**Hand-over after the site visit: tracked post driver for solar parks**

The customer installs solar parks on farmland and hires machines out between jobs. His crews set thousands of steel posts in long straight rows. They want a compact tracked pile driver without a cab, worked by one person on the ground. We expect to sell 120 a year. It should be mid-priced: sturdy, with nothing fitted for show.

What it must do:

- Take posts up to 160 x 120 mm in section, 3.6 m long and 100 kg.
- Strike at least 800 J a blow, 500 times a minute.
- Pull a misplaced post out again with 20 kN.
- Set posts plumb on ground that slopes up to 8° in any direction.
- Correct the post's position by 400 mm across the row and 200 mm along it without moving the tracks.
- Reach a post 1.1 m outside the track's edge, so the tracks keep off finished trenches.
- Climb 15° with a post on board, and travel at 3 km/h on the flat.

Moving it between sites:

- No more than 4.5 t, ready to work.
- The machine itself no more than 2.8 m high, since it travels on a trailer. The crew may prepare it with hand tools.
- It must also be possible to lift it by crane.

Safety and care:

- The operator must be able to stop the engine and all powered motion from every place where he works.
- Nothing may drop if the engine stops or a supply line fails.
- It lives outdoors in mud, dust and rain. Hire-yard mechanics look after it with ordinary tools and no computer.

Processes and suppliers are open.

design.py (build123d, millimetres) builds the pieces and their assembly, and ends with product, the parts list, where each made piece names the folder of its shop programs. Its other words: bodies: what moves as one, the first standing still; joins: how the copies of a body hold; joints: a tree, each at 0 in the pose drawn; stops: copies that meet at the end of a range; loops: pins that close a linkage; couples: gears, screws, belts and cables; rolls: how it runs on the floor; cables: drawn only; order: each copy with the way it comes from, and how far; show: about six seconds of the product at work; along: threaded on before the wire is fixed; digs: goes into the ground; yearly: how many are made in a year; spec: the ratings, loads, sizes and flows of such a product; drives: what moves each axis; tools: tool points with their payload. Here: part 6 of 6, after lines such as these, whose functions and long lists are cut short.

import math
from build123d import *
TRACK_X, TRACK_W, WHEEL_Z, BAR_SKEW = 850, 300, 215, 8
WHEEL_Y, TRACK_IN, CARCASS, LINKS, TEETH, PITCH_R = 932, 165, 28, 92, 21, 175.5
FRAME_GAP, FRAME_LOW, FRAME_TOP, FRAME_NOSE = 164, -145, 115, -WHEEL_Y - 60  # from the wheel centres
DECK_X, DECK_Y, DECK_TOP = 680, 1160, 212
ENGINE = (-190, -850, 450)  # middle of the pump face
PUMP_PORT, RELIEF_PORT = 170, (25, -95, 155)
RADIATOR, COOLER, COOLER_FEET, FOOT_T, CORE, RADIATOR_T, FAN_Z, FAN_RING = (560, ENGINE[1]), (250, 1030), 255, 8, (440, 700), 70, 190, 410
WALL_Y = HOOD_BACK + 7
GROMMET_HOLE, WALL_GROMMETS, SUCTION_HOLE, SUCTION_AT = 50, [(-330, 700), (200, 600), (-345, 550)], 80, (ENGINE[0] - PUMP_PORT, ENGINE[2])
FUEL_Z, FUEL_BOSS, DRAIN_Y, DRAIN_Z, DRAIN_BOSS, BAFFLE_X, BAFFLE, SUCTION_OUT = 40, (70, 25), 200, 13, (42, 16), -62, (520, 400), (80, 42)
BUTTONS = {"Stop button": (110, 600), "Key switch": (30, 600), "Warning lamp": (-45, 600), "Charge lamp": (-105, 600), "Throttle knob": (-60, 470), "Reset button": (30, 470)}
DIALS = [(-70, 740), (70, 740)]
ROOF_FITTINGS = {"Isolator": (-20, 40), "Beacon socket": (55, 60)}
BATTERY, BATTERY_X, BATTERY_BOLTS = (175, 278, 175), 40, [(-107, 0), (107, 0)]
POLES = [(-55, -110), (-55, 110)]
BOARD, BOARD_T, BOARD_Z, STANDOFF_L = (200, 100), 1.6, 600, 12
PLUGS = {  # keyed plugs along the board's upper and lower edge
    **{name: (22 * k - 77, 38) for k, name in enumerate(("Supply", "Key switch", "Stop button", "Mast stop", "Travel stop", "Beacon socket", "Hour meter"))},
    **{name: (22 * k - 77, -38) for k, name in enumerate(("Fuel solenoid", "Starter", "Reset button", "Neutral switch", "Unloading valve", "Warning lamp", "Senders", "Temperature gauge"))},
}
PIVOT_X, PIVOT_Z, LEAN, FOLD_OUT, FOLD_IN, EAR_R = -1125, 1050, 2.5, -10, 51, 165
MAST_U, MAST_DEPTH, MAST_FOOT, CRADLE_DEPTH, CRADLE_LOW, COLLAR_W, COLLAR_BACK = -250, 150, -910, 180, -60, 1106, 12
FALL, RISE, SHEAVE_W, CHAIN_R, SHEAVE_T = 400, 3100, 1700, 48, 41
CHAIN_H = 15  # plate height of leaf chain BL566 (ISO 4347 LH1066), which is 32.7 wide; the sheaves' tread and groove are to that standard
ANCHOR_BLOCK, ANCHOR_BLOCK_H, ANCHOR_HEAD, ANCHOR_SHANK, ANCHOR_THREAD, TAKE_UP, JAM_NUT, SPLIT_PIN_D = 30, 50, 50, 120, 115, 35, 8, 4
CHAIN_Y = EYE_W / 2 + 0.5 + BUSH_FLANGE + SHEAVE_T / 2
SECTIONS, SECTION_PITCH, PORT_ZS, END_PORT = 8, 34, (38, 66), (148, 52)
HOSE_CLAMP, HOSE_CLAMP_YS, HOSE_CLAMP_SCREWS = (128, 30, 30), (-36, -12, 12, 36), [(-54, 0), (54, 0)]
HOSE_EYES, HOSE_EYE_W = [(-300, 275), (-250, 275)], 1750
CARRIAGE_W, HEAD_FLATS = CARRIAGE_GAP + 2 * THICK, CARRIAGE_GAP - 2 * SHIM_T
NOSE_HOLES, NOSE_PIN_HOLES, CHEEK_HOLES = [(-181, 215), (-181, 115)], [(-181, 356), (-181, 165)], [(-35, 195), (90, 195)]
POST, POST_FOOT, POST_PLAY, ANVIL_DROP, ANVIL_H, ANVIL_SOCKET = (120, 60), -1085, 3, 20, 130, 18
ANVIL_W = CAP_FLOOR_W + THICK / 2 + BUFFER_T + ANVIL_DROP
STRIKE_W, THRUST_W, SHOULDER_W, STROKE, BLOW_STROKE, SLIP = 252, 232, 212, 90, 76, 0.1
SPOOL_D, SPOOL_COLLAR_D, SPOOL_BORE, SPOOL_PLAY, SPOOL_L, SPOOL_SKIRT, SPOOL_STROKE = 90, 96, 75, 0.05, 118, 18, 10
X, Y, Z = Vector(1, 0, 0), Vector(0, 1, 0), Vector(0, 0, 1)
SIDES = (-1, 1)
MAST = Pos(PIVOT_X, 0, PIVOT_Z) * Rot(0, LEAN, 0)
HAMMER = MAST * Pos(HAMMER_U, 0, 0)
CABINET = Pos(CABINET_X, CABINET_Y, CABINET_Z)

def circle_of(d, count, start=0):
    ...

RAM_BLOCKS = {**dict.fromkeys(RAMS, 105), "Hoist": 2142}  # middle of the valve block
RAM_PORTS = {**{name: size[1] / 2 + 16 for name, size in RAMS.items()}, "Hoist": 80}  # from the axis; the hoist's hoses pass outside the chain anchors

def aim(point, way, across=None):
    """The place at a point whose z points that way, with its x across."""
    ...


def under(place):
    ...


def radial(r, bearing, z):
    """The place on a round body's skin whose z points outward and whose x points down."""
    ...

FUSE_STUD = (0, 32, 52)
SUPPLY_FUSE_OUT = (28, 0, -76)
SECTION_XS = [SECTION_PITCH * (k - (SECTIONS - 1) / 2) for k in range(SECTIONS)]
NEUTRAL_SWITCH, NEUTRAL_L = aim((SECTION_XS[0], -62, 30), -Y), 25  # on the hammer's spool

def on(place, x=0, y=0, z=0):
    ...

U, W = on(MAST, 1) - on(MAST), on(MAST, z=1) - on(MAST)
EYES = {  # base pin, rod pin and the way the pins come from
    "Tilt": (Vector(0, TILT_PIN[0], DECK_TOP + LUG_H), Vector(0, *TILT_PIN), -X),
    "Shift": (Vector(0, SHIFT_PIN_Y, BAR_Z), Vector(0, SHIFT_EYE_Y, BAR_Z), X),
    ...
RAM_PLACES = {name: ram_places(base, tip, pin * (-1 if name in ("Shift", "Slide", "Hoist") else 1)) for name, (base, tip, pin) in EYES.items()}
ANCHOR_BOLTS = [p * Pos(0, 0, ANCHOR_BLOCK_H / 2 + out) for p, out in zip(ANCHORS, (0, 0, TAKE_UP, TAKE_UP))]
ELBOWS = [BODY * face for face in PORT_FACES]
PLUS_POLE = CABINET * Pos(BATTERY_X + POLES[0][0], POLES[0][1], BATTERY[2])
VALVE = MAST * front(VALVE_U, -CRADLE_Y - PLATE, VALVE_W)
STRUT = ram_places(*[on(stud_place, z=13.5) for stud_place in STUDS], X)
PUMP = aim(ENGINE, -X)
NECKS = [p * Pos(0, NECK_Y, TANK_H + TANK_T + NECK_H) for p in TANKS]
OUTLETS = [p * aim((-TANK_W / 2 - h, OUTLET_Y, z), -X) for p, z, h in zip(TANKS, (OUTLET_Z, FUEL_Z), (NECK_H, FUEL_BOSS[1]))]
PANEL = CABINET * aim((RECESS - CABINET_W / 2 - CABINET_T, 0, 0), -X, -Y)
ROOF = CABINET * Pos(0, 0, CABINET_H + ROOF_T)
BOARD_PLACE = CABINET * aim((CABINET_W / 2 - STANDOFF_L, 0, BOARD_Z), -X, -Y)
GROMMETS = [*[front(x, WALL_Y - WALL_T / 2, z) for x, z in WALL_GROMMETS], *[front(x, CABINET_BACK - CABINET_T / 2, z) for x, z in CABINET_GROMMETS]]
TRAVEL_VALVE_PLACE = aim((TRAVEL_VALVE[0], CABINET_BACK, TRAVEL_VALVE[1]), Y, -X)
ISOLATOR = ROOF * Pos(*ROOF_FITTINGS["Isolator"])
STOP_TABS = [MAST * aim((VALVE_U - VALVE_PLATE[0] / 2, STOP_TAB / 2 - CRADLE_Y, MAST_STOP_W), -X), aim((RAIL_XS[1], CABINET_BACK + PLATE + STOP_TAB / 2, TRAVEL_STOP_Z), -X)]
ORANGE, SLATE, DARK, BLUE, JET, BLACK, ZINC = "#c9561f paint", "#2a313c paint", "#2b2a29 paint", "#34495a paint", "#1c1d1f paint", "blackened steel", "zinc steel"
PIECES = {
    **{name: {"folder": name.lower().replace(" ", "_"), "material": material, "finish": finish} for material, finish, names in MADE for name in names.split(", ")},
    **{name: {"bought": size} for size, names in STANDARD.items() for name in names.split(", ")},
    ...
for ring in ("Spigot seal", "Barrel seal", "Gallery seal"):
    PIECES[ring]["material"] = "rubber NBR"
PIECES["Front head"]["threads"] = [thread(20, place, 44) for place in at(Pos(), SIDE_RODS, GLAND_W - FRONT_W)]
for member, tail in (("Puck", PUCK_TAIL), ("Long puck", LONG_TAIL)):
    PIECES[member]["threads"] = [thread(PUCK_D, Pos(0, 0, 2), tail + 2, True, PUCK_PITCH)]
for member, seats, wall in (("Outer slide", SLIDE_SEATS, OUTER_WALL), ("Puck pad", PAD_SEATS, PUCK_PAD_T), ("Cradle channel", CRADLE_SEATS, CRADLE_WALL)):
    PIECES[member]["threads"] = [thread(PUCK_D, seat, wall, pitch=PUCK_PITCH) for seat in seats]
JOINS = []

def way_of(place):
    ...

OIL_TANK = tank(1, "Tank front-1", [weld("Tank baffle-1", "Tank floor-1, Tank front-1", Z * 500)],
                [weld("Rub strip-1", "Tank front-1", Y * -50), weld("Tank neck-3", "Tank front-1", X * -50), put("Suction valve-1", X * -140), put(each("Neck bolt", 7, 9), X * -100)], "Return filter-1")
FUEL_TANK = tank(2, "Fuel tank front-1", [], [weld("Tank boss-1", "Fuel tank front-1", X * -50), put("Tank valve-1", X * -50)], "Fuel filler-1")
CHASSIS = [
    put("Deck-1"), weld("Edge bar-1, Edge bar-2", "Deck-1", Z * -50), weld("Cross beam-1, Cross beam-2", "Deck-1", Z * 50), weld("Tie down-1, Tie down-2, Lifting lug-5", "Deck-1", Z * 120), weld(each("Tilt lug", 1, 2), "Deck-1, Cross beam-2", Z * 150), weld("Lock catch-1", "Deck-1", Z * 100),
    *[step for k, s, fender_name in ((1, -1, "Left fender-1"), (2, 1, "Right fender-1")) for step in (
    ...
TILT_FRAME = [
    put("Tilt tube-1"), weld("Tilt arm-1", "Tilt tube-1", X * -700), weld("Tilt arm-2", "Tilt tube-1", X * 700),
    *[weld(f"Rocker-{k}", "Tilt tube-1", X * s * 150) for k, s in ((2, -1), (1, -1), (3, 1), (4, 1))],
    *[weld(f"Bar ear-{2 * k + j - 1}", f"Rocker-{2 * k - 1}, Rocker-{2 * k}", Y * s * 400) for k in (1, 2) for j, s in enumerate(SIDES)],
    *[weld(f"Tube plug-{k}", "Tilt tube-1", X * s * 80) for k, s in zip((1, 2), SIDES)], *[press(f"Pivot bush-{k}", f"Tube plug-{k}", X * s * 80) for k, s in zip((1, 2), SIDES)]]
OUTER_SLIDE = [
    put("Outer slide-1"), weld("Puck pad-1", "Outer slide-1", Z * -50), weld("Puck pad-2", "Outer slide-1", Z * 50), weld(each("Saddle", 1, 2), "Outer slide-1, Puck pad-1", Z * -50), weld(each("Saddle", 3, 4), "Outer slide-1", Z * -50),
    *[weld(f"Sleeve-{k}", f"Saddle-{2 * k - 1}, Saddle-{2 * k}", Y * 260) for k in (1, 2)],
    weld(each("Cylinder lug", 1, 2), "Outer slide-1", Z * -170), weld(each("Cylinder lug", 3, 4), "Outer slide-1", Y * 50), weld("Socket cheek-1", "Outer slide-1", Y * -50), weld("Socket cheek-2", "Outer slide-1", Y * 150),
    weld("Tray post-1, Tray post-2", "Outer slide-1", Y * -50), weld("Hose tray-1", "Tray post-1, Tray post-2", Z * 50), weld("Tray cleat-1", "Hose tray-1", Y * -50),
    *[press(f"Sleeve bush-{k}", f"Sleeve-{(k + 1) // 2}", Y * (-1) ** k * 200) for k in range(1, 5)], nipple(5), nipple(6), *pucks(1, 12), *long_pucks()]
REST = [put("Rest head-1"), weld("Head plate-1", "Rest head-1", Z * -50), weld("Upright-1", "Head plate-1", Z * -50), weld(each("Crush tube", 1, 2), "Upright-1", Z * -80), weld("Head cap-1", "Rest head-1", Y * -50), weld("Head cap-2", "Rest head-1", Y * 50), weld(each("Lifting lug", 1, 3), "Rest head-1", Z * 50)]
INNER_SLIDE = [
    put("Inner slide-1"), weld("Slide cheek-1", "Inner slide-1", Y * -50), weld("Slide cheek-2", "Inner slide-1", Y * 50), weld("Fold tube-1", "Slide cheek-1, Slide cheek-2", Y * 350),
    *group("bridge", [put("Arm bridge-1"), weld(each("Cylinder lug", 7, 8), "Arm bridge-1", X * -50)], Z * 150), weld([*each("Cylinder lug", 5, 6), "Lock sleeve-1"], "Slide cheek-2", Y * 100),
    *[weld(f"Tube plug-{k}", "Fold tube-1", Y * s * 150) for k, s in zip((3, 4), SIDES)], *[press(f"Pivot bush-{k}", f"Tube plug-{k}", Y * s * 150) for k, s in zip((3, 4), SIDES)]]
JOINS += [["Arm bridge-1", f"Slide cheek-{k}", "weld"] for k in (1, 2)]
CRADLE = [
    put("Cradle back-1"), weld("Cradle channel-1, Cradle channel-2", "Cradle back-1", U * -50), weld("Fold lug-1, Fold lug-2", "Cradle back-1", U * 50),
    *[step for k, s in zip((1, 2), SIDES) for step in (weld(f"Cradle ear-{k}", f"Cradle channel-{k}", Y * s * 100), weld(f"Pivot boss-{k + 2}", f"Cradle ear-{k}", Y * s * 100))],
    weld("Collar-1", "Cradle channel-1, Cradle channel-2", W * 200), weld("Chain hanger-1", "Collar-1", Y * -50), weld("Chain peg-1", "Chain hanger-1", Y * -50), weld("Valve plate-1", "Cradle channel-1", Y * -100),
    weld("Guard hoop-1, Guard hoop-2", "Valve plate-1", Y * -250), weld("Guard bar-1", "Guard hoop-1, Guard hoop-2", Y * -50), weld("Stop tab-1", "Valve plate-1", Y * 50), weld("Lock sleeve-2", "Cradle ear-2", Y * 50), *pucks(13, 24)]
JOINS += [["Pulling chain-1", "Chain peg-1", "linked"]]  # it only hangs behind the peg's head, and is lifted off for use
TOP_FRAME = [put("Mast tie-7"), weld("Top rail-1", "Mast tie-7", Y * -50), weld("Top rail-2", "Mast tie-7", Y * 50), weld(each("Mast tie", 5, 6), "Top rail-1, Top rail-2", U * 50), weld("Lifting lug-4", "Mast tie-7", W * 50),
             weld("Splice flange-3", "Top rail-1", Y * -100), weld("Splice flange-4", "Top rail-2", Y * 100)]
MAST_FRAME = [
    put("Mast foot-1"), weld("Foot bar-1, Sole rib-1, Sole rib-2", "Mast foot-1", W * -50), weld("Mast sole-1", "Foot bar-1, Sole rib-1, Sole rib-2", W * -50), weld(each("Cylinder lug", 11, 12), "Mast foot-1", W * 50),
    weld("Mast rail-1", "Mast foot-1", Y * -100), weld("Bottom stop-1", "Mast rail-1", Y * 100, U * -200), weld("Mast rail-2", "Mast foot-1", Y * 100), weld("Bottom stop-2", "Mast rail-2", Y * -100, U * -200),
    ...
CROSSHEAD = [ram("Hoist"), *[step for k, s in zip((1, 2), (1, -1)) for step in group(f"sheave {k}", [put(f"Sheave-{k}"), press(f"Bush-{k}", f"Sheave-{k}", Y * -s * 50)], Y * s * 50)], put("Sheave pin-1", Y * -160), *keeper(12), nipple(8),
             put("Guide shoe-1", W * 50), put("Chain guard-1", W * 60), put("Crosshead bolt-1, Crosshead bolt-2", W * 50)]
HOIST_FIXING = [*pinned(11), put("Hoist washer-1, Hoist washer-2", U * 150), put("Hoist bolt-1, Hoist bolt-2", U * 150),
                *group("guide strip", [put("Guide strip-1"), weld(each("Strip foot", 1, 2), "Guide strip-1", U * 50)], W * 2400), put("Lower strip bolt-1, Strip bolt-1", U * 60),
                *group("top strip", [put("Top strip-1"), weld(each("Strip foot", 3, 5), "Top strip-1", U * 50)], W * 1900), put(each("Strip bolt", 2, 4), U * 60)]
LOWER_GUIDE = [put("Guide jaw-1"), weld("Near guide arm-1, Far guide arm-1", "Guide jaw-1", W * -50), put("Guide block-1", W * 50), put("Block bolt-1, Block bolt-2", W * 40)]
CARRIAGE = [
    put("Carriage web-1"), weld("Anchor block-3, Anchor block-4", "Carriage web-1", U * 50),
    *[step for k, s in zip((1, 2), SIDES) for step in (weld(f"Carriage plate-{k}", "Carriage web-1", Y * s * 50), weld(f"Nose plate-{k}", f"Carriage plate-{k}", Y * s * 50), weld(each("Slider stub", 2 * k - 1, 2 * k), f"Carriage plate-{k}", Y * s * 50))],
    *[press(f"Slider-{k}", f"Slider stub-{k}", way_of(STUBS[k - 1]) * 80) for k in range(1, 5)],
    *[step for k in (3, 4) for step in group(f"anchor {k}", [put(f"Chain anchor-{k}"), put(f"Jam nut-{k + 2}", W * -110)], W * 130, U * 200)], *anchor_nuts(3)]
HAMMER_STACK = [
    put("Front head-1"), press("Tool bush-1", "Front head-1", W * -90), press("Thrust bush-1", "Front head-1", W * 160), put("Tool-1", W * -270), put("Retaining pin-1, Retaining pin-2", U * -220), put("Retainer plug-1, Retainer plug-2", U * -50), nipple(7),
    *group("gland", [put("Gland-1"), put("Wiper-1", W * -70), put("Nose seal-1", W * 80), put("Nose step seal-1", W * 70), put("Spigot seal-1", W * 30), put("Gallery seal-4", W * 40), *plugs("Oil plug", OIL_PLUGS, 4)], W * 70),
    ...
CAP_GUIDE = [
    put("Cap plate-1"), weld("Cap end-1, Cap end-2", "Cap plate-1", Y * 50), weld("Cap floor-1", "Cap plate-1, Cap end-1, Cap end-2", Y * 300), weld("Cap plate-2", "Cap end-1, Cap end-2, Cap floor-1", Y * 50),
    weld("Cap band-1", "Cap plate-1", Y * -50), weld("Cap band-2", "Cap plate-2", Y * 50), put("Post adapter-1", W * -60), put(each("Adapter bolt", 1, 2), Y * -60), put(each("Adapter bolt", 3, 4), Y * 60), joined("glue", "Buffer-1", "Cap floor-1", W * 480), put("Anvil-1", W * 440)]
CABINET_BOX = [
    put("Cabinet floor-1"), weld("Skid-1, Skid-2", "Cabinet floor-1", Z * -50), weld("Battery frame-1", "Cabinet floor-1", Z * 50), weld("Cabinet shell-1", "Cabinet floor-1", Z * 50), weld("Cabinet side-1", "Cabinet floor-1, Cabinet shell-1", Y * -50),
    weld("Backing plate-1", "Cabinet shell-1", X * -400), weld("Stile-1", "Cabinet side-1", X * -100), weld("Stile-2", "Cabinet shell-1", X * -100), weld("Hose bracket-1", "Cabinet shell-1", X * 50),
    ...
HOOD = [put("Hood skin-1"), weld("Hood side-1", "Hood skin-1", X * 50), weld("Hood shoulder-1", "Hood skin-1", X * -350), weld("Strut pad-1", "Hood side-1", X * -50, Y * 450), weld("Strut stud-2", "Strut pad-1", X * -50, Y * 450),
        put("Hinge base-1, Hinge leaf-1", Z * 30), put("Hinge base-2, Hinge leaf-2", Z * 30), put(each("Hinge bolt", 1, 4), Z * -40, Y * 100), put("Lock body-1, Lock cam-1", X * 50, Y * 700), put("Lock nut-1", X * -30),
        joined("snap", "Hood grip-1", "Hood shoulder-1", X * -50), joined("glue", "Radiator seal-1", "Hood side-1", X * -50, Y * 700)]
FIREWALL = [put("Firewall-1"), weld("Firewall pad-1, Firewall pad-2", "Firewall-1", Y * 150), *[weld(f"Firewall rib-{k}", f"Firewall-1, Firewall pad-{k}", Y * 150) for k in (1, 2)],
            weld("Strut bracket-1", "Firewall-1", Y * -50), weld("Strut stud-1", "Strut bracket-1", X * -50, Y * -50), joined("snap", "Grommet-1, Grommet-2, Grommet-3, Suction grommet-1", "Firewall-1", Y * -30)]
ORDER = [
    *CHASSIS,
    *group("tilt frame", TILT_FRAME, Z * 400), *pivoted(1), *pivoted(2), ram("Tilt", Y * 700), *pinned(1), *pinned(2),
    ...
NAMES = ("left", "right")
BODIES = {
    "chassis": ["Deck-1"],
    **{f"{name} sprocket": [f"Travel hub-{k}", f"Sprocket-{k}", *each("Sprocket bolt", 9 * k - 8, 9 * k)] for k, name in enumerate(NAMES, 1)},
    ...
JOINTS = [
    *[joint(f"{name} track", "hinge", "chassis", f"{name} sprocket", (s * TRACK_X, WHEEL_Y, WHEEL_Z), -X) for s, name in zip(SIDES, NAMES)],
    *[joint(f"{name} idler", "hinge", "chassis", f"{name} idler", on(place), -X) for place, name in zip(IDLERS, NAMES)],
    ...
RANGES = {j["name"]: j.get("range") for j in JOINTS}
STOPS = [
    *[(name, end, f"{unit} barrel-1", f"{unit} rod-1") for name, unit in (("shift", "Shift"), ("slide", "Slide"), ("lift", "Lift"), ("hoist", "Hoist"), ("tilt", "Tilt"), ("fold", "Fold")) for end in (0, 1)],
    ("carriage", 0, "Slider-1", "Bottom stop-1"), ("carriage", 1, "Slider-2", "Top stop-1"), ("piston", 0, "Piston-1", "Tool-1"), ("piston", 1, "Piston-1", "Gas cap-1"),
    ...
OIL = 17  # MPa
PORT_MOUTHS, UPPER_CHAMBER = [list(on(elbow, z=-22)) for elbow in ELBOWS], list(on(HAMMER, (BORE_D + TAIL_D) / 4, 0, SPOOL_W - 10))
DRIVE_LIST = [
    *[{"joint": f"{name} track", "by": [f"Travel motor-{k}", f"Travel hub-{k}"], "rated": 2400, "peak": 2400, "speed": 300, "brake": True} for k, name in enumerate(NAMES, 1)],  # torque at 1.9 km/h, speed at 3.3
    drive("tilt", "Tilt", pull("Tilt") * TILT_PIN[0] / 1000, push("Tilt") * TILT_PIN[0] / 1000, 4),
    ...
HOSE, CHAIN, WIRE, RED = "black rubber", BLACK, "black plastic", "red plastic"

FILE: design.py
def line(d, finish, first, *legs):
    """From one port to another, each (body, place) with z outward; a leg is a body and the points that it carries."""
    *legs, last = legs
    stops = [(first[0], on(first[1])), *[(body, Vector(point)) for body, *points in legs for point in points], (last[0], on(last[1]))]
    chords = [(b - a).normalized() for (_, a), (_, b) in zip(stops, stops[1:])]
    ways = [way_of(first[1]), *[(a + b).normalized() for a, b in zip(chords, chords[1:])], -way_of(last[1])]
    return {"d": d, "finish": finish, "through": [[body, list(point), list(way)] for (body, point), way in zip(stops, ways)]}


def mast_leg(body, *points, shift=(0, 0, 0)):
    return body, *[on(MAST, *(Vector(point) + Vector(shift))) for point in points]


def leg(body, *points, shift=(0, 0, 0)):
    return body, *[Vector(point) + Vector(shift) for point in points]


def bank_port(x, z):
    return "cradle", VALVE * aim((x, 80, z), Y)


def from_section(n, k):
    """A work port of the lever bank, and the way up through its cover."""
    port = bank_port(SECTION_XS[n], PORT_ZS[k])
    return port, ("cradle", on(port[1], z=130))


def ram_port(name, body, k, way):
    return body, RAM_PLACES[name][0] * aim((RAM_PORTS[name], 26 * way, RAM_BLOCKS[name] + 32 * k - 16), Y * way)


def clamped(n):
    """Two points in line through a way of the hose clamp."""
    return mast_leg("cradle", *[(COLLAR_BACK + HOSE_CLAMP[2] / 2, HOSE_CLAMP_YS[n], COLLAR_W + s * HOSE_CLAMP[1]) for s in SIDES])


def sag(y, drop):
    """The slack loop behind the cabinet that lets the mast fold and the slide run."""
    return leg("inner slide", (-1010, y, 1310), (-950, y, 960 - drop), (-820, y, 780 - drop)), leg("outer slide", (-705, y, 880 - drop), (-640, y, 1080 - drop))


def chassis_port(point, way):
    return "chassis", aim(point, way)


def pump_port(way):
    return "chassis", PUMP * aim((62 * way, 0, PUMP_PORT), X * way)


def cooler_port(x, z, way):
    return chassis_port((COOLER[0] + x, COOLER[1], DECK_TOP + z), way)


def fitting(d, body, *span):
    """A steel sleeve on a hose, between two of the hose's points."""
    first, last = [on(MAST, *point) for point in span]
    return line(d, BLACK, (body, aim(first, last - first, Y)), (body, aim(last, first - last, Y)))


def drain_port(s, y):
    return chassis_port((s * (TRACK_X - FRAME_GAP / 2 - 130), WHEEL_Y + y, WHEEL_Z + 25), X * -s)


def engine_port(point, way):
    return chassis_port(Vector(ENGINE) + Vector(point), way)


def through(k, x, z, way=1):
    """Two points in line through a grommet; way 1 runs toward the hood end."""
    return "chassis", *[on(GROMMETS[k], x, z, way * reach) for reach in (-25, 25)]


def plug(name):
    place = BOARD_PLACE * Pos(*PLUGS[name], BOARD_T)
    return ("chassis", place), ("chassis", on(place, z=45))


def tabs(place, x=0, body="chassis"):
    return body, under(place * Pos(x, 0, -53))


def hammer_hose(k, rise, loop, fall):
    (u, y), top = HOSE_EYES[k], HOSE_EYE_W + 290 + 40 * k
    arch = mast_leg("mast", (-110 + 10 * k, -275 - 30 * k, HOSE_EYE_W), (-90, -190, top - 90), (-80, 0, top), (-110 + 25 * k, 220, top - 30), (u + 40, y + 20, top - 160), (u, y, HOSE_EYE_W + 40), (u, y, HOSE_EYE_W - 40), (u, y, 1000))
    return line(24, HOSE, *from_section(0, k), mast_leg("cradle", *rise), arch, mast_leg("crosshead", *loop), mast_leg("carriage", *fall), ("carriage", on(ELBOW_ENDS[k], z=FERRULE_L)), ("carriage", ELBOW_ENDS[k]))


FERRULE, COUPLING = [(20, -415, 345), (-34, -415, 400)], [(-385, 250, -480), (-440, 250, -550)]  # a crimped joint in the carry-over, and a quick coupling in the hammer's return
TEST_POINT = [(-412, 250, -515), (-396, 250, -555), (-380, 250, -595)]  # capped branch of that coupling
ELBOW_ENDS, FERRULE_L = [elbow * aim((58, 0, 42), X) for elbow in ELBOWS], 55
HAMMER_HOSES = [
    hammer_hose(0, [(-505, -250, 700), (-440, -255, 835), (-297, -262, 935), (-150, -275, 1070)], [(-305, 275, -20), (-400, 250, -222), (-610, 210, -195)],
                [(-780, 190, 30), (-900, 175, 400), (-985, 75, 620)]),
    hammer_hose(1, [(-460, -296, 670), (-370, -305, 770), (-220, -305, 860), (-115, -305, 1050)], [(-270, 275, -180), *COUPLING, (-700, 205, -690), (-900, 195, -560)],
                [(-945, 195, -250), (-975, 200, 150), (-1020, 165, 410), (-1030, 20, 520), (-1000, -45, 610)]),
]
# Above their clamp the hoist's and the lift's hoses stand in free loops of about 1000; with the lift at its top they need 750
RAM_HOSES = [hose for k, s in enumerate(SIDES) for hose in (
    line(16, HOSE, *from_section(1, k), mast_leg("cradle", (-388, -262, 723), (-261, -255, 792), (-101, -235, 850), (5, -125, 950), shift=(0, -20 * k, -24 * k)), clamped(k),
         mast_leg("cradle", (50, -40, 1230), (180, -60, 1310), (245, -80, 1430), (150, -92, 1520), (30, -92, 1470), shift=(0, 24 * k, 0)),
         mast_leg("mast", (-130, -80, 1325), shift=(0, 0, -16 * s)), ram_port("Hoist", "mast", 1 - k, 1)),
    line(16, HOSE, *from_section(2, k), mast_leg("cradle", (-330, -255, 620), (-200, -245, 665), (-90, -200, 720), (45, -70, 870), shift=(0, -20 * k, 22 * k)), clamped(3 - k),
         mast_leg("cradle", (50, 40, 1230), (160, 70, 1360), (220, 130, 1510), (140, 200, 1620), (30, 220, 1570), shift=(0, -24 * k, 0)),
         mast_leg("mast", (-30, 120, 1410), shift=(0, 0, 16 * s)), ram_port("Lift", "mast", 1 - k, -1)),
    line(16, HOSE, *from_section(6, k), mast_leg("cradle", (-205, -262, 585), (-100, -255, 550), (20, -250, 420), shift=(0, -20 * k, 0)),
         leg("inner slide", (-930, -240, 1240), (-760, -230, 1230), (-560, -170, 1340), shift=(16 * s, -20 * k, 0)), ram_port("Fold", "fold barrel", 1 - k, -1)),
    line(16, HOSE, *from_section(5, k), mast_leg("cradle", (-235, -275, 605), (-110, -285, 570), (10, -290, 440), shift=(0, -20 * k, 0)), *sag(-290 - 20 * k, 0),
         leg("outer slide", (-560, -250, 1200), (-396, -190, 1310), (-290, -110, 1385), (-180, 40, 1412), (-150, 215, 1310), shift=(16 * s, 0, 0)), ram_port("Slide", "outer slide", 1 - k, -1)),
    line(16, HOSE, *from_section(4, k), mast_leg("cradle", (-260, -300, 622), (-125, -325, 590), (0, -330, 450), shift=(0, -20 * k, 0)), *sag(-330 - 20 * k, 40),
         leg("outer slide", (-540, -260, 1110), (-410, -170, 1240), (-228, -130, 1352), (-90, -60, 1319), (60, 60, 1252), (150, 250, 1170), shift=(0, -20 * k, 0)),
         leg("tilt frame", (190, 400, 1020), (130, 445, 930), shift=(0, 16 * s, 0)), ram_port("Shift", "tilt frame", 1 - k, -1)),
    line(16, HOSE, *from_section(3, k), mast_leg("cradle", (-290, -325, 635), (-140, -365, 600), (-10, -370, 455), shift=(0, -20 * k, 0)), *sag(-370 - 20 * k, 80),
         leg("outer slide", (-520, -300, 1090), (-370, -245, 1270), (-220, -250, 1335), (-30, -140, 1398), (90, -20, 1330), (200, 140, 1262), (290, 310, 1100), shift=(0, -20 * k, 0)),
         leg("chassis", (300, 480, 750), (240, 494, 480), shift=(16 * s, 0, 0)), leg("tilt barrel", (120, 494, 399), shift=(0, 0, 16 * s)), ram_port("Tilt", "tilt barrel", k, -1)))]
MAIN_HOSES = [
    line(60, HOSE, ("chassis", OUTLETS[0] * aim((SUCTION_OUT[0], 0, SUCTION_OUT[1]), X)),  # suction, 50 bore: 0.8 m/s
         leg("chassis", (683, -740, 630), (676, -470, 525), (590, -345, 505), (420, -290, 480), (-150, -290, 450), (-305, -345, 450), (SUCTION_AT[0], WALL_Y + 25, SUCTION_AT[1]), (SUCTION_AT[0], WALL_Y - 30, SUCTION_AT[1])), pump_port(1)),
    line(26, HOSE, ("chassis", TRAVEL_VALVE_PLACE * aim((-50, 30, 40), -X)),  # carry-over to the lever bank
         leg("chassis", (-670, -720, 1070), (-610, -620, 900), (-550, -480, 700), (-470, -385, 650), (-200, -330, 600), (20, -320, 640)),
         # It passes under the tray and over its far wall, since tilt and shift bring the near wall up to the hood.
         leg("outer slide", (170, -250, 950), (400, -220, 1085), (468, -140, 1205), (390, -90, 1340), (260, -170, 1400), (100, -185, 1348), (-60, -185, 1368), (-190, -205, 1400), (-310, -215, 1360), (-420, -260, 1260)),
         *reversed([(body, *reversed(points)) for body, *points in sag(-420, 0)]),
         mast_leg("cradle", *FERRULE, (-185, -400, 560), (-316, -375, 640), (-440, -330, 622), (-500, -282, 525)), bank_port(-END_PORT[0], END_PORT[1])),
    line(26, HOSE, bank_port(*END_PORT),  # return to the cooler
         mast_leg("cradle", (-212, -274, 525), (-130, -235, 600), (10, -205, 545), (84, -200, 429)), *sag(-255, -60),
         leg("outer slide", (-520, -200, 1260), (-400, -165, 1330), (-200, -170, 1412), (7, -160, 1378), (250, -153, 1345), (420, -135, 1390), (560, -30, 1320), (620, 110, 1244), (600, 330, 1120)),
         leg("chassis", (430, 620, 1060), (180, 940, 1080)), cooler_port(-120, CORE[1] + 25, Z)),
    line(26, HOSE, cooler_port(120, CORE[1] + 25, Z),  # cooler to filter, well under the tail pipe
         leg("chassis", (450, 970, 1050), (680, 680, 900), (718, 300, 620), (722, -200, 520), (729, -480, 540), (729, -640, 760), (700, -760, 990), (680, -890, 1055)), ("chassis", NECKS[0] * aim((-150, 0, 50), -X))),
    line(36, HOSE, pump_port(-1),  # pressure to the travel valve
         leg("chassis", (-385, -1015, 350), (-525, -1025, 265), (-640, -950, 335), (-570, -790, 510), (-570, -715, 740), (-635, -750, 960)), ("chassis", TRAVEL_VALVE_PLACE * aim((-50, -30, 40), -X))),
    line(26, HOSE, ("chassis", PUMP * aim(RELIEF_PORT, X)), through(2, 0, 0, -1),  # relief and unloading valve to the cooler
         leg("chassis", (-345, -300, 530), (-335, -60, 400), (-320, 500, 400), (-220, 900, 700), (-100, 1020, 860)), cooler_port(-CORE[0] / 2, CORE[1] - 35, -X)),
    line(26, HOSE, ("chassis", TRAVEL_VALVE_PLACE * aim((0, -70, 40), -Y)),  # the travel valve's return
         leg("chassis", (-800, -730, 640), (-700, -520, 505), (-440, -240, 390), (-380, 500, 360), (-200, 980, 300), (-80, 1030, 262)), cooler_port(-CORE[0] / 2, 50, -X)),

    *[line(20, HOSE, ("chassis", TRAVEL_VALVE_PLACE * Pos(-22 * s, 30 * k, 84)),
           leg("chassis", (-790, -635 - 12 * k, 990), (-780, -620, 740), (-640, -400, 570), (-490, -100, 385), (-480, 500, 355), shift=(24 * s + 12 * k, 0, 18 * k)),
           leg("chassis", *([(-520, 770, 350)] if s < 0 else [(-300, 740, 290), (330, 780, 270), (490, 870, 350)]), (605 * s, WHEEL_Y - 10, 372), shift=(0, 22 * k, 0)),
           chassis_port((655 * s, WHEEL_Y + 22 * k, WHEEL_Z + 40), Z)) for s in SIDES for k in SIDES],
    line(14, HOSE, drain_port(-1, 0), leg("chassis", (-520, 910, 235), (-200, 850, 228), (400, 860, 228), (560, 905, 238)), drain_port(1, -20)),  # case drains
    line(14, HOSE, drain_port(1, 20), leg("chassis", (575, 940, 270), (570, 850, 480), (670, 550, 640), (700, 250, 520), (700, -200, 495), (715, -420, 495), (735, -590, 580), (735, -690, 770), (730, -770, 1000), (800, -865, 1050)),
         ("chassis", NECKS[0] * radial(60, 135, 35))),
    line(8, HOSE, engine_port((440, 195, 150), Y), through(1, -7, 0, -1), leg("chassis", (215, -350, 570), (330, -100, 530), (520, 250, 560), (660, 600, 920), (770, 685, 1030)), ("chassis", NECKS[1] * radial(36, 180, 22))),  # fuel return
    line(10, HOSE, ("chassis", OUTLETS[1] * aim((60, 0, 34), X)), leg("chassis", (640, 800, 555), (560, 720, 530), (480, 300, 480), (300, -100, 500), (205, -350, 550)), through(1, 5, 0), engine_port((395, 195, 150), Y)),  # fuel
    line(32, HOSE, engine_port((570, 0, 430), Z), leg("chassis", (405, -835, 1040), (525, -755, 1075)), chassis_port((RADIATOR[0], RADIATOR[1] + 120, DECK_TOP + CORE[1] + 25), Z)),  # coolant
    line(32, HOSE, engine_port((630, 60, -185), X), chassis_port((RADIATOR[0] - RADIATOR_T / 2, RADIATOR[1] + 60, ENGINE[2] - 185), -X)),
]
FITTINGS = [fitting(38, "cradle", *FERRULE), fitting(46, "crosshead", *COUPLING), fitting(18, "crosshead", *TEST_POINT[:2]), fitting(38, "crosshead", *TEST_POINT[1:]),
            *[line(32, BLACK, ("carriage", p), ("carriage", under(p * Pos(0, 0, FERRULE_L)))) for p in ELBOW_ENDS]]
CHAINS = [  # leaf chains BL566 from the mast over the sheaves to the carriage
    {"d": CHAIN_H, "finish": CHAIN, "through": [
        ["mast", list(on(ANCHOR_BOLTS[k], z=ANCHOR_HEAD)), list(W)],
        *[["crosshead", list(on(MAST, MAST_U + u, s * CHAIN_Y, SHEAVE_W + w)), list(W * (u / CHAIN_R) - U * (w / CHAIN_R))] for u, w in circle_of(2 * CHAIN_R, 8)[:5]],
        ["carriage", list(on(ANCHOR_BOLTS[k + 2], z=ANCHOR_HEAD)), list(-W)]]} for k, s in enumerate(SIDES)]


def to_engine(x, z):
    """Out of the cabinet, round the firewall's edge and in through its grommet."""
    return through(3, x, z, -1), leg("chassis", (-670 + x, -600 - x, 760 + z), (-545 + x, -470 - x, 750 + z), (-455, -425 - x, 720 + z), (-365 - x, -415 - x, 703 + z)), through(0, -x, z)


def engine_lead(d, start, way, last, end):
    x, z = way
    return line(d, WIRE, *start, leg("chassis", (-730 + x, -940, 860 + z), (-700 + x, -890, 775 + z)), *to_engine(x, z), leg("chassis", *last), end)


def to_outside(name, x, z):
    return *plug(name), leg("chassis", (-800 + x, -900, 930 + z), (-875 + x, -865, 865 + z)), through(4, x, z, -1)


def to_cradle(name, k):
    """A loop with slack for tilt, shift, slide and fold, then past the fold pivot to the lower edge of the valve plate."""
    loop = leg("chassis", (-880, -720, 820), (-890, -680, 620), (-930, -560, 510), (-980, -450, 620), shift=(-12 * k, 0, 0))
    return *to_outside(name, -9 * k, 15 * k - 9), loop, leg("inner slide", (-1020, -290 - 12 * k, 1080)), mast_leg("cradle", (10, -240, 185), (-200, -238, 188), (-350, -238, 188), shift=(0, -12 * k, 0))


PLUS, MINUS = ("chassis", PLUS_POLE * Pos(FUSE_STUD)), ("chassis", CABINET * Pos(BATTERY_X + POLES[1][0], POLES[1][1], BATTERY[2] + 18))
DEVICES = {**{name: PANEL * Pos(*point) for name, point in {**BUTTONS, "Hour meter": DIALS[0], "Temperature gauge": DIALS[1]}.items()}, "Beacon socket": ROOF * Pos(*ROOF_FITTINGS["Beacon socket"])}
ENGINE_ENDS = {  # way through the grommets, last points and terminal
    "Starter": ((-8, 13), [(-170, -900, 720), (-60, -1030, 700)], engine_port((260, -170, 76), Z)),
    "Fuel solenoid": ((8, 13), [(20, -590, 720)], engine_port((300, 170, 220), Z)),
    "Unloading valve": ((-8, -13), [(-345, -780, 650)], ("chassis", PUMP * aim((0, -120, 155), -Y))),
    "Senders": ((8, -13), [(-120, -620, 660)], engine_port((180, 135, 50), Y)),
}
WIRES = [
    line(11, RED, PLUS, leg("chassis", (-840, -1040, 950)), tabs(ISOLATOR, -5)),
    line(11, RED, tabs(ISOLATOR, 5), leg("chassis", (-800, -950, 1000), (-725, -915, 790)), *to_engine(-12, 0), leg("chassis", (-250, -790, 720), (-60, -1000, 680)), engine_port((160, -170, 76), Z)),
    line(11, WIRE, MINUS, leg("chassis", (-790, -920, 770), (-705, -895, 765)), *to_engine(12, 0), leg("chassis", (-260, -710, 700)), engine_port((110, 40, 240), -X)),
    line(6, RED, *plug("Supply"), leg("chassis", (-770, -925, 1180)), ("chassis", under(ISOLATOR * Pos(SUPPLY_FUSE_OUT)))),
    line(5, WIRE, MINUS, leg("chassis", (-790, -900, 1000)), *reversed(plug("Supply"))),
    *[line(5, WIRE, *plug(name), tabs(place)) for name, place in DEVICES.items() if name in PLUGS],
    *[engine_lead(5, plug(name), *way) for name, way in ENGINE_ENDS.items()],
    line(3, RED, tabs(DEVICES["Key switch"], -5), tabs(DEVICES["Charge lamp"], 5)),
    engine_lead(3, [tabs(DEVICES["Charge lamp"], -5)], (0, 15), [(-190, -900, 760), (-60, -1040, 800), (290, -1030, 830)], engine_port((560, -155, 315), Z)),  # to the alternator
    engine_lead(3, [tabs(DEVICES["Key switch"], 5)], (0, -15), [(-240, -780, 760)], engine_port((110, 0, 330), -X)),  # to the glow relay
    engine_lead(7, [("chassis", under(DEVICES["Throttle knob"] * Pos(0, 0, -45)))], (0, 0), [(-220, -650, 670)], engine_port((260, 170, 190), -X)),  # throttle cable to the governor
    line(7, WIRE, *to_outside("Travel stop", 9, 6), leg("chassis", (-893, -760, 930), (-897, -772, 1100), (-850, -765, 1200), (-845, -758, 1245)), tabs(STOP_TABS[1])),
    line(7, WIRE, *to_cradle("Mast stop", 0), mast_leg("cradle", (-500, -240, 185), (-490, -200, 175), (-465, -190, 250), (-450, -188, 440)), tabs(STOP_TABS[0], body="cradle")),
    line(8, WIRE, *to_cradle("Neutral switch", 1), mast_leg("cradle", (-440, -257, 180)), ("cradle", VALVE * NEUTRAL_SWITCH * Pos(0, 0, NEUTRAL_L))),
]



def blow(depth):
    return [{"move": {"piston": BLOW_STROKE, "distributor": SPOOL_STROKE}, "seconds": 0.2}, {"move": {"piston": 0, "distributor": 0}, "seconds": 0.1}, {"move": {"post": -depth, "carriage": -depth}, "seconds": 0.1}]


SHOW = [
    {"move": {"lift": 300, "fold": 14, "slide": -100}, "seconds": 0.8},
    {"move": {"roll": 900}, "seconds": 1.2},
    {"move": {"slide": 260, "shift": 100, "tilt": 6, "fold": -6}, "seconds": 1},
    {"move": {"shift": -40, "tilt": 0, "fold": -LEAN}, "seconds": 0.7},
    {"move": {"lift": 30}, "seconds": 0.5},
    *[step for depth in range(75, FALL, 75) for step in blow(depth)],
    {"move": {"carriage": 1900, "anvil": -ANVIL_DROP, "tool": -ANVIL_DROP, "piston": -ANVIL_DROP}, "seconds": 1.3},
]

product = {
    "name": "Crawler pile driver for solar posts",
    "yearly": 120,
    "pieces": PIECES,
    "bodies": BODIES,
    "joins": JOINS,
    "joints": JOINTS,
    "stops": [{"joint": name, "at": RANGES[name][end], "between": pair} for name, end, *pair in STOPS],
    "loops": [{"between": ["tilt rod", "tilt frame"], "at": list(EYES["Tilt"][1]), "axis": [1, 0, 0]}, {"between": ["fold rod", "cradle"], "at": list(EYES["Fold"][1]), "axis": [0, 1, 0]},
              {"between": ["strut rod", "hood"], "at": list(on(STRUT[1])), "axis": [1, 0, 0]}],
    "couples": [*[{"follows": f"{name} idler", "drive": f"{name} track", "between": [f"Idler-{k}", f"Sprocket-{k}"], "belt": f"Track-{k}"} for k, name in enumerate(NAMES, 1)],
                {"follows": "hoist", "drive": "carriage", "ratio": 0.5, "cable": True}],
    "rolls": {"along": [0, 1, 0], "wheels": [[f"{name} track", f"Sprocket-{k}"] for k, name in enumerate(NAMES, 1)]},
    "drives": DRIVE_LIST,
    "tools": [{"on": "Post adapter-1", "at": list(on(HAMMER, z=ANVIL_W)), "payload_kg": 100}],
    # Oil, 90 L/min at 170 bar: tank, pump, travel valve, and by its carry-over the lever bank; both valves and the pump's relief return through cooler and filter.
    #   The travel valve feeds the motors by two hoses each, and that oil lifts their spring brakes; their cases drain to the filter's head.
    #   The bank works hammer, hoist, lift, tilt, shift, slide and fold, each by two hoses; its eighth section is spare. Fuel has a feed and a return.
    #   The hoist's second hose only drains its rod side. Its section holds the hammer on a seat valve, which the lever lifts at lower: the hammer then sinks, or follows the post,
    #   with no oil from the pump, and stays put once the lever is let go. The valve on the cylinder limits the speed, and shuts if the hose bursts.
    # 12 V: battery 80 Ah with a 250 A fuse on its pole, alternator 40 A, isolator 250 A, 35 mm2 to the starter and back from the engine block; a 20 A fuse on the isolator, 2.5 mm2 to the relay board, and there F1, 15 A, for all the 1.5 mm2 leads.
    #   The key switch feeds hour meter, temperature gauge, oil lamp (senders on the engine) and beacon socket (2 A), and, through the hammer lever's neutral switch, the coil of the start relay K2.
    #   It also feeds the charge lamp, which the alternator earths, and in its preheat position the glow relay (0.3 A). The hand throttle sets 900 to 3000 rpm.
    #   Three stop buttons (panel, lever bank, travel levers) lie in series and themselves carry the fuel solenoid (1 A) and K2's common: any of them stops engine and oil, whatever a relay does.
    #   K2 changes over between the starter's pilot relay (2 A) and K1, which holds itself and the pump's unloading valve (1.5 A, open when dead). So the pump is unloaded while the engine cranks,
    #   and after each start or stop it stays so until the reset button is pressed with the hammer lever in neutral.
    "cables": [*CHAINS, *HAMMER_HOSES, *RAM_HOSES, *MAIN_HOSES, *FITTINGS, *WIRES],
    "order": ORDER,
    "digs": ["Post-1"],
    "show": SHOW,
    "spec": {
        "grams": 3900000,
        "volts": 12,
        "flows": [  # the distributor joins the chamber over the piston to the pressure port or to the return
            {"of": "oil", "bar": 10 * OIL, "in": PORT_MOUTHS[0], "out": UPPER_CHAMBER, "open": {"distributor": SPOOL_STROKE}, "shut": {"distributor": 0}},
            {"of": "oil", "bar": 10, "in": UPPER_CHAMBER, "out": PORT_MOUTHS[1], "open": {"distributor": 0}, "shut": {"distributor": SPOOL_STROKE}}],
        "loads": [{"in": "Hammer barrel-1", "bar": 10 * OIL},  # and 20 kN of pull when a post is drawn; the machine then leans on the mast's sole
                  *[{"on": f"Nose plate-{k}", "newtons": 10000, "way": list(-W), "at": list(on(HAMMER, NOSE_HOLES[1][0], s * CARRIAGE_W / 2, NOSE_HOLES[1][1]))} for k, s in zip((1, 2), SIDES)]],
    },
}
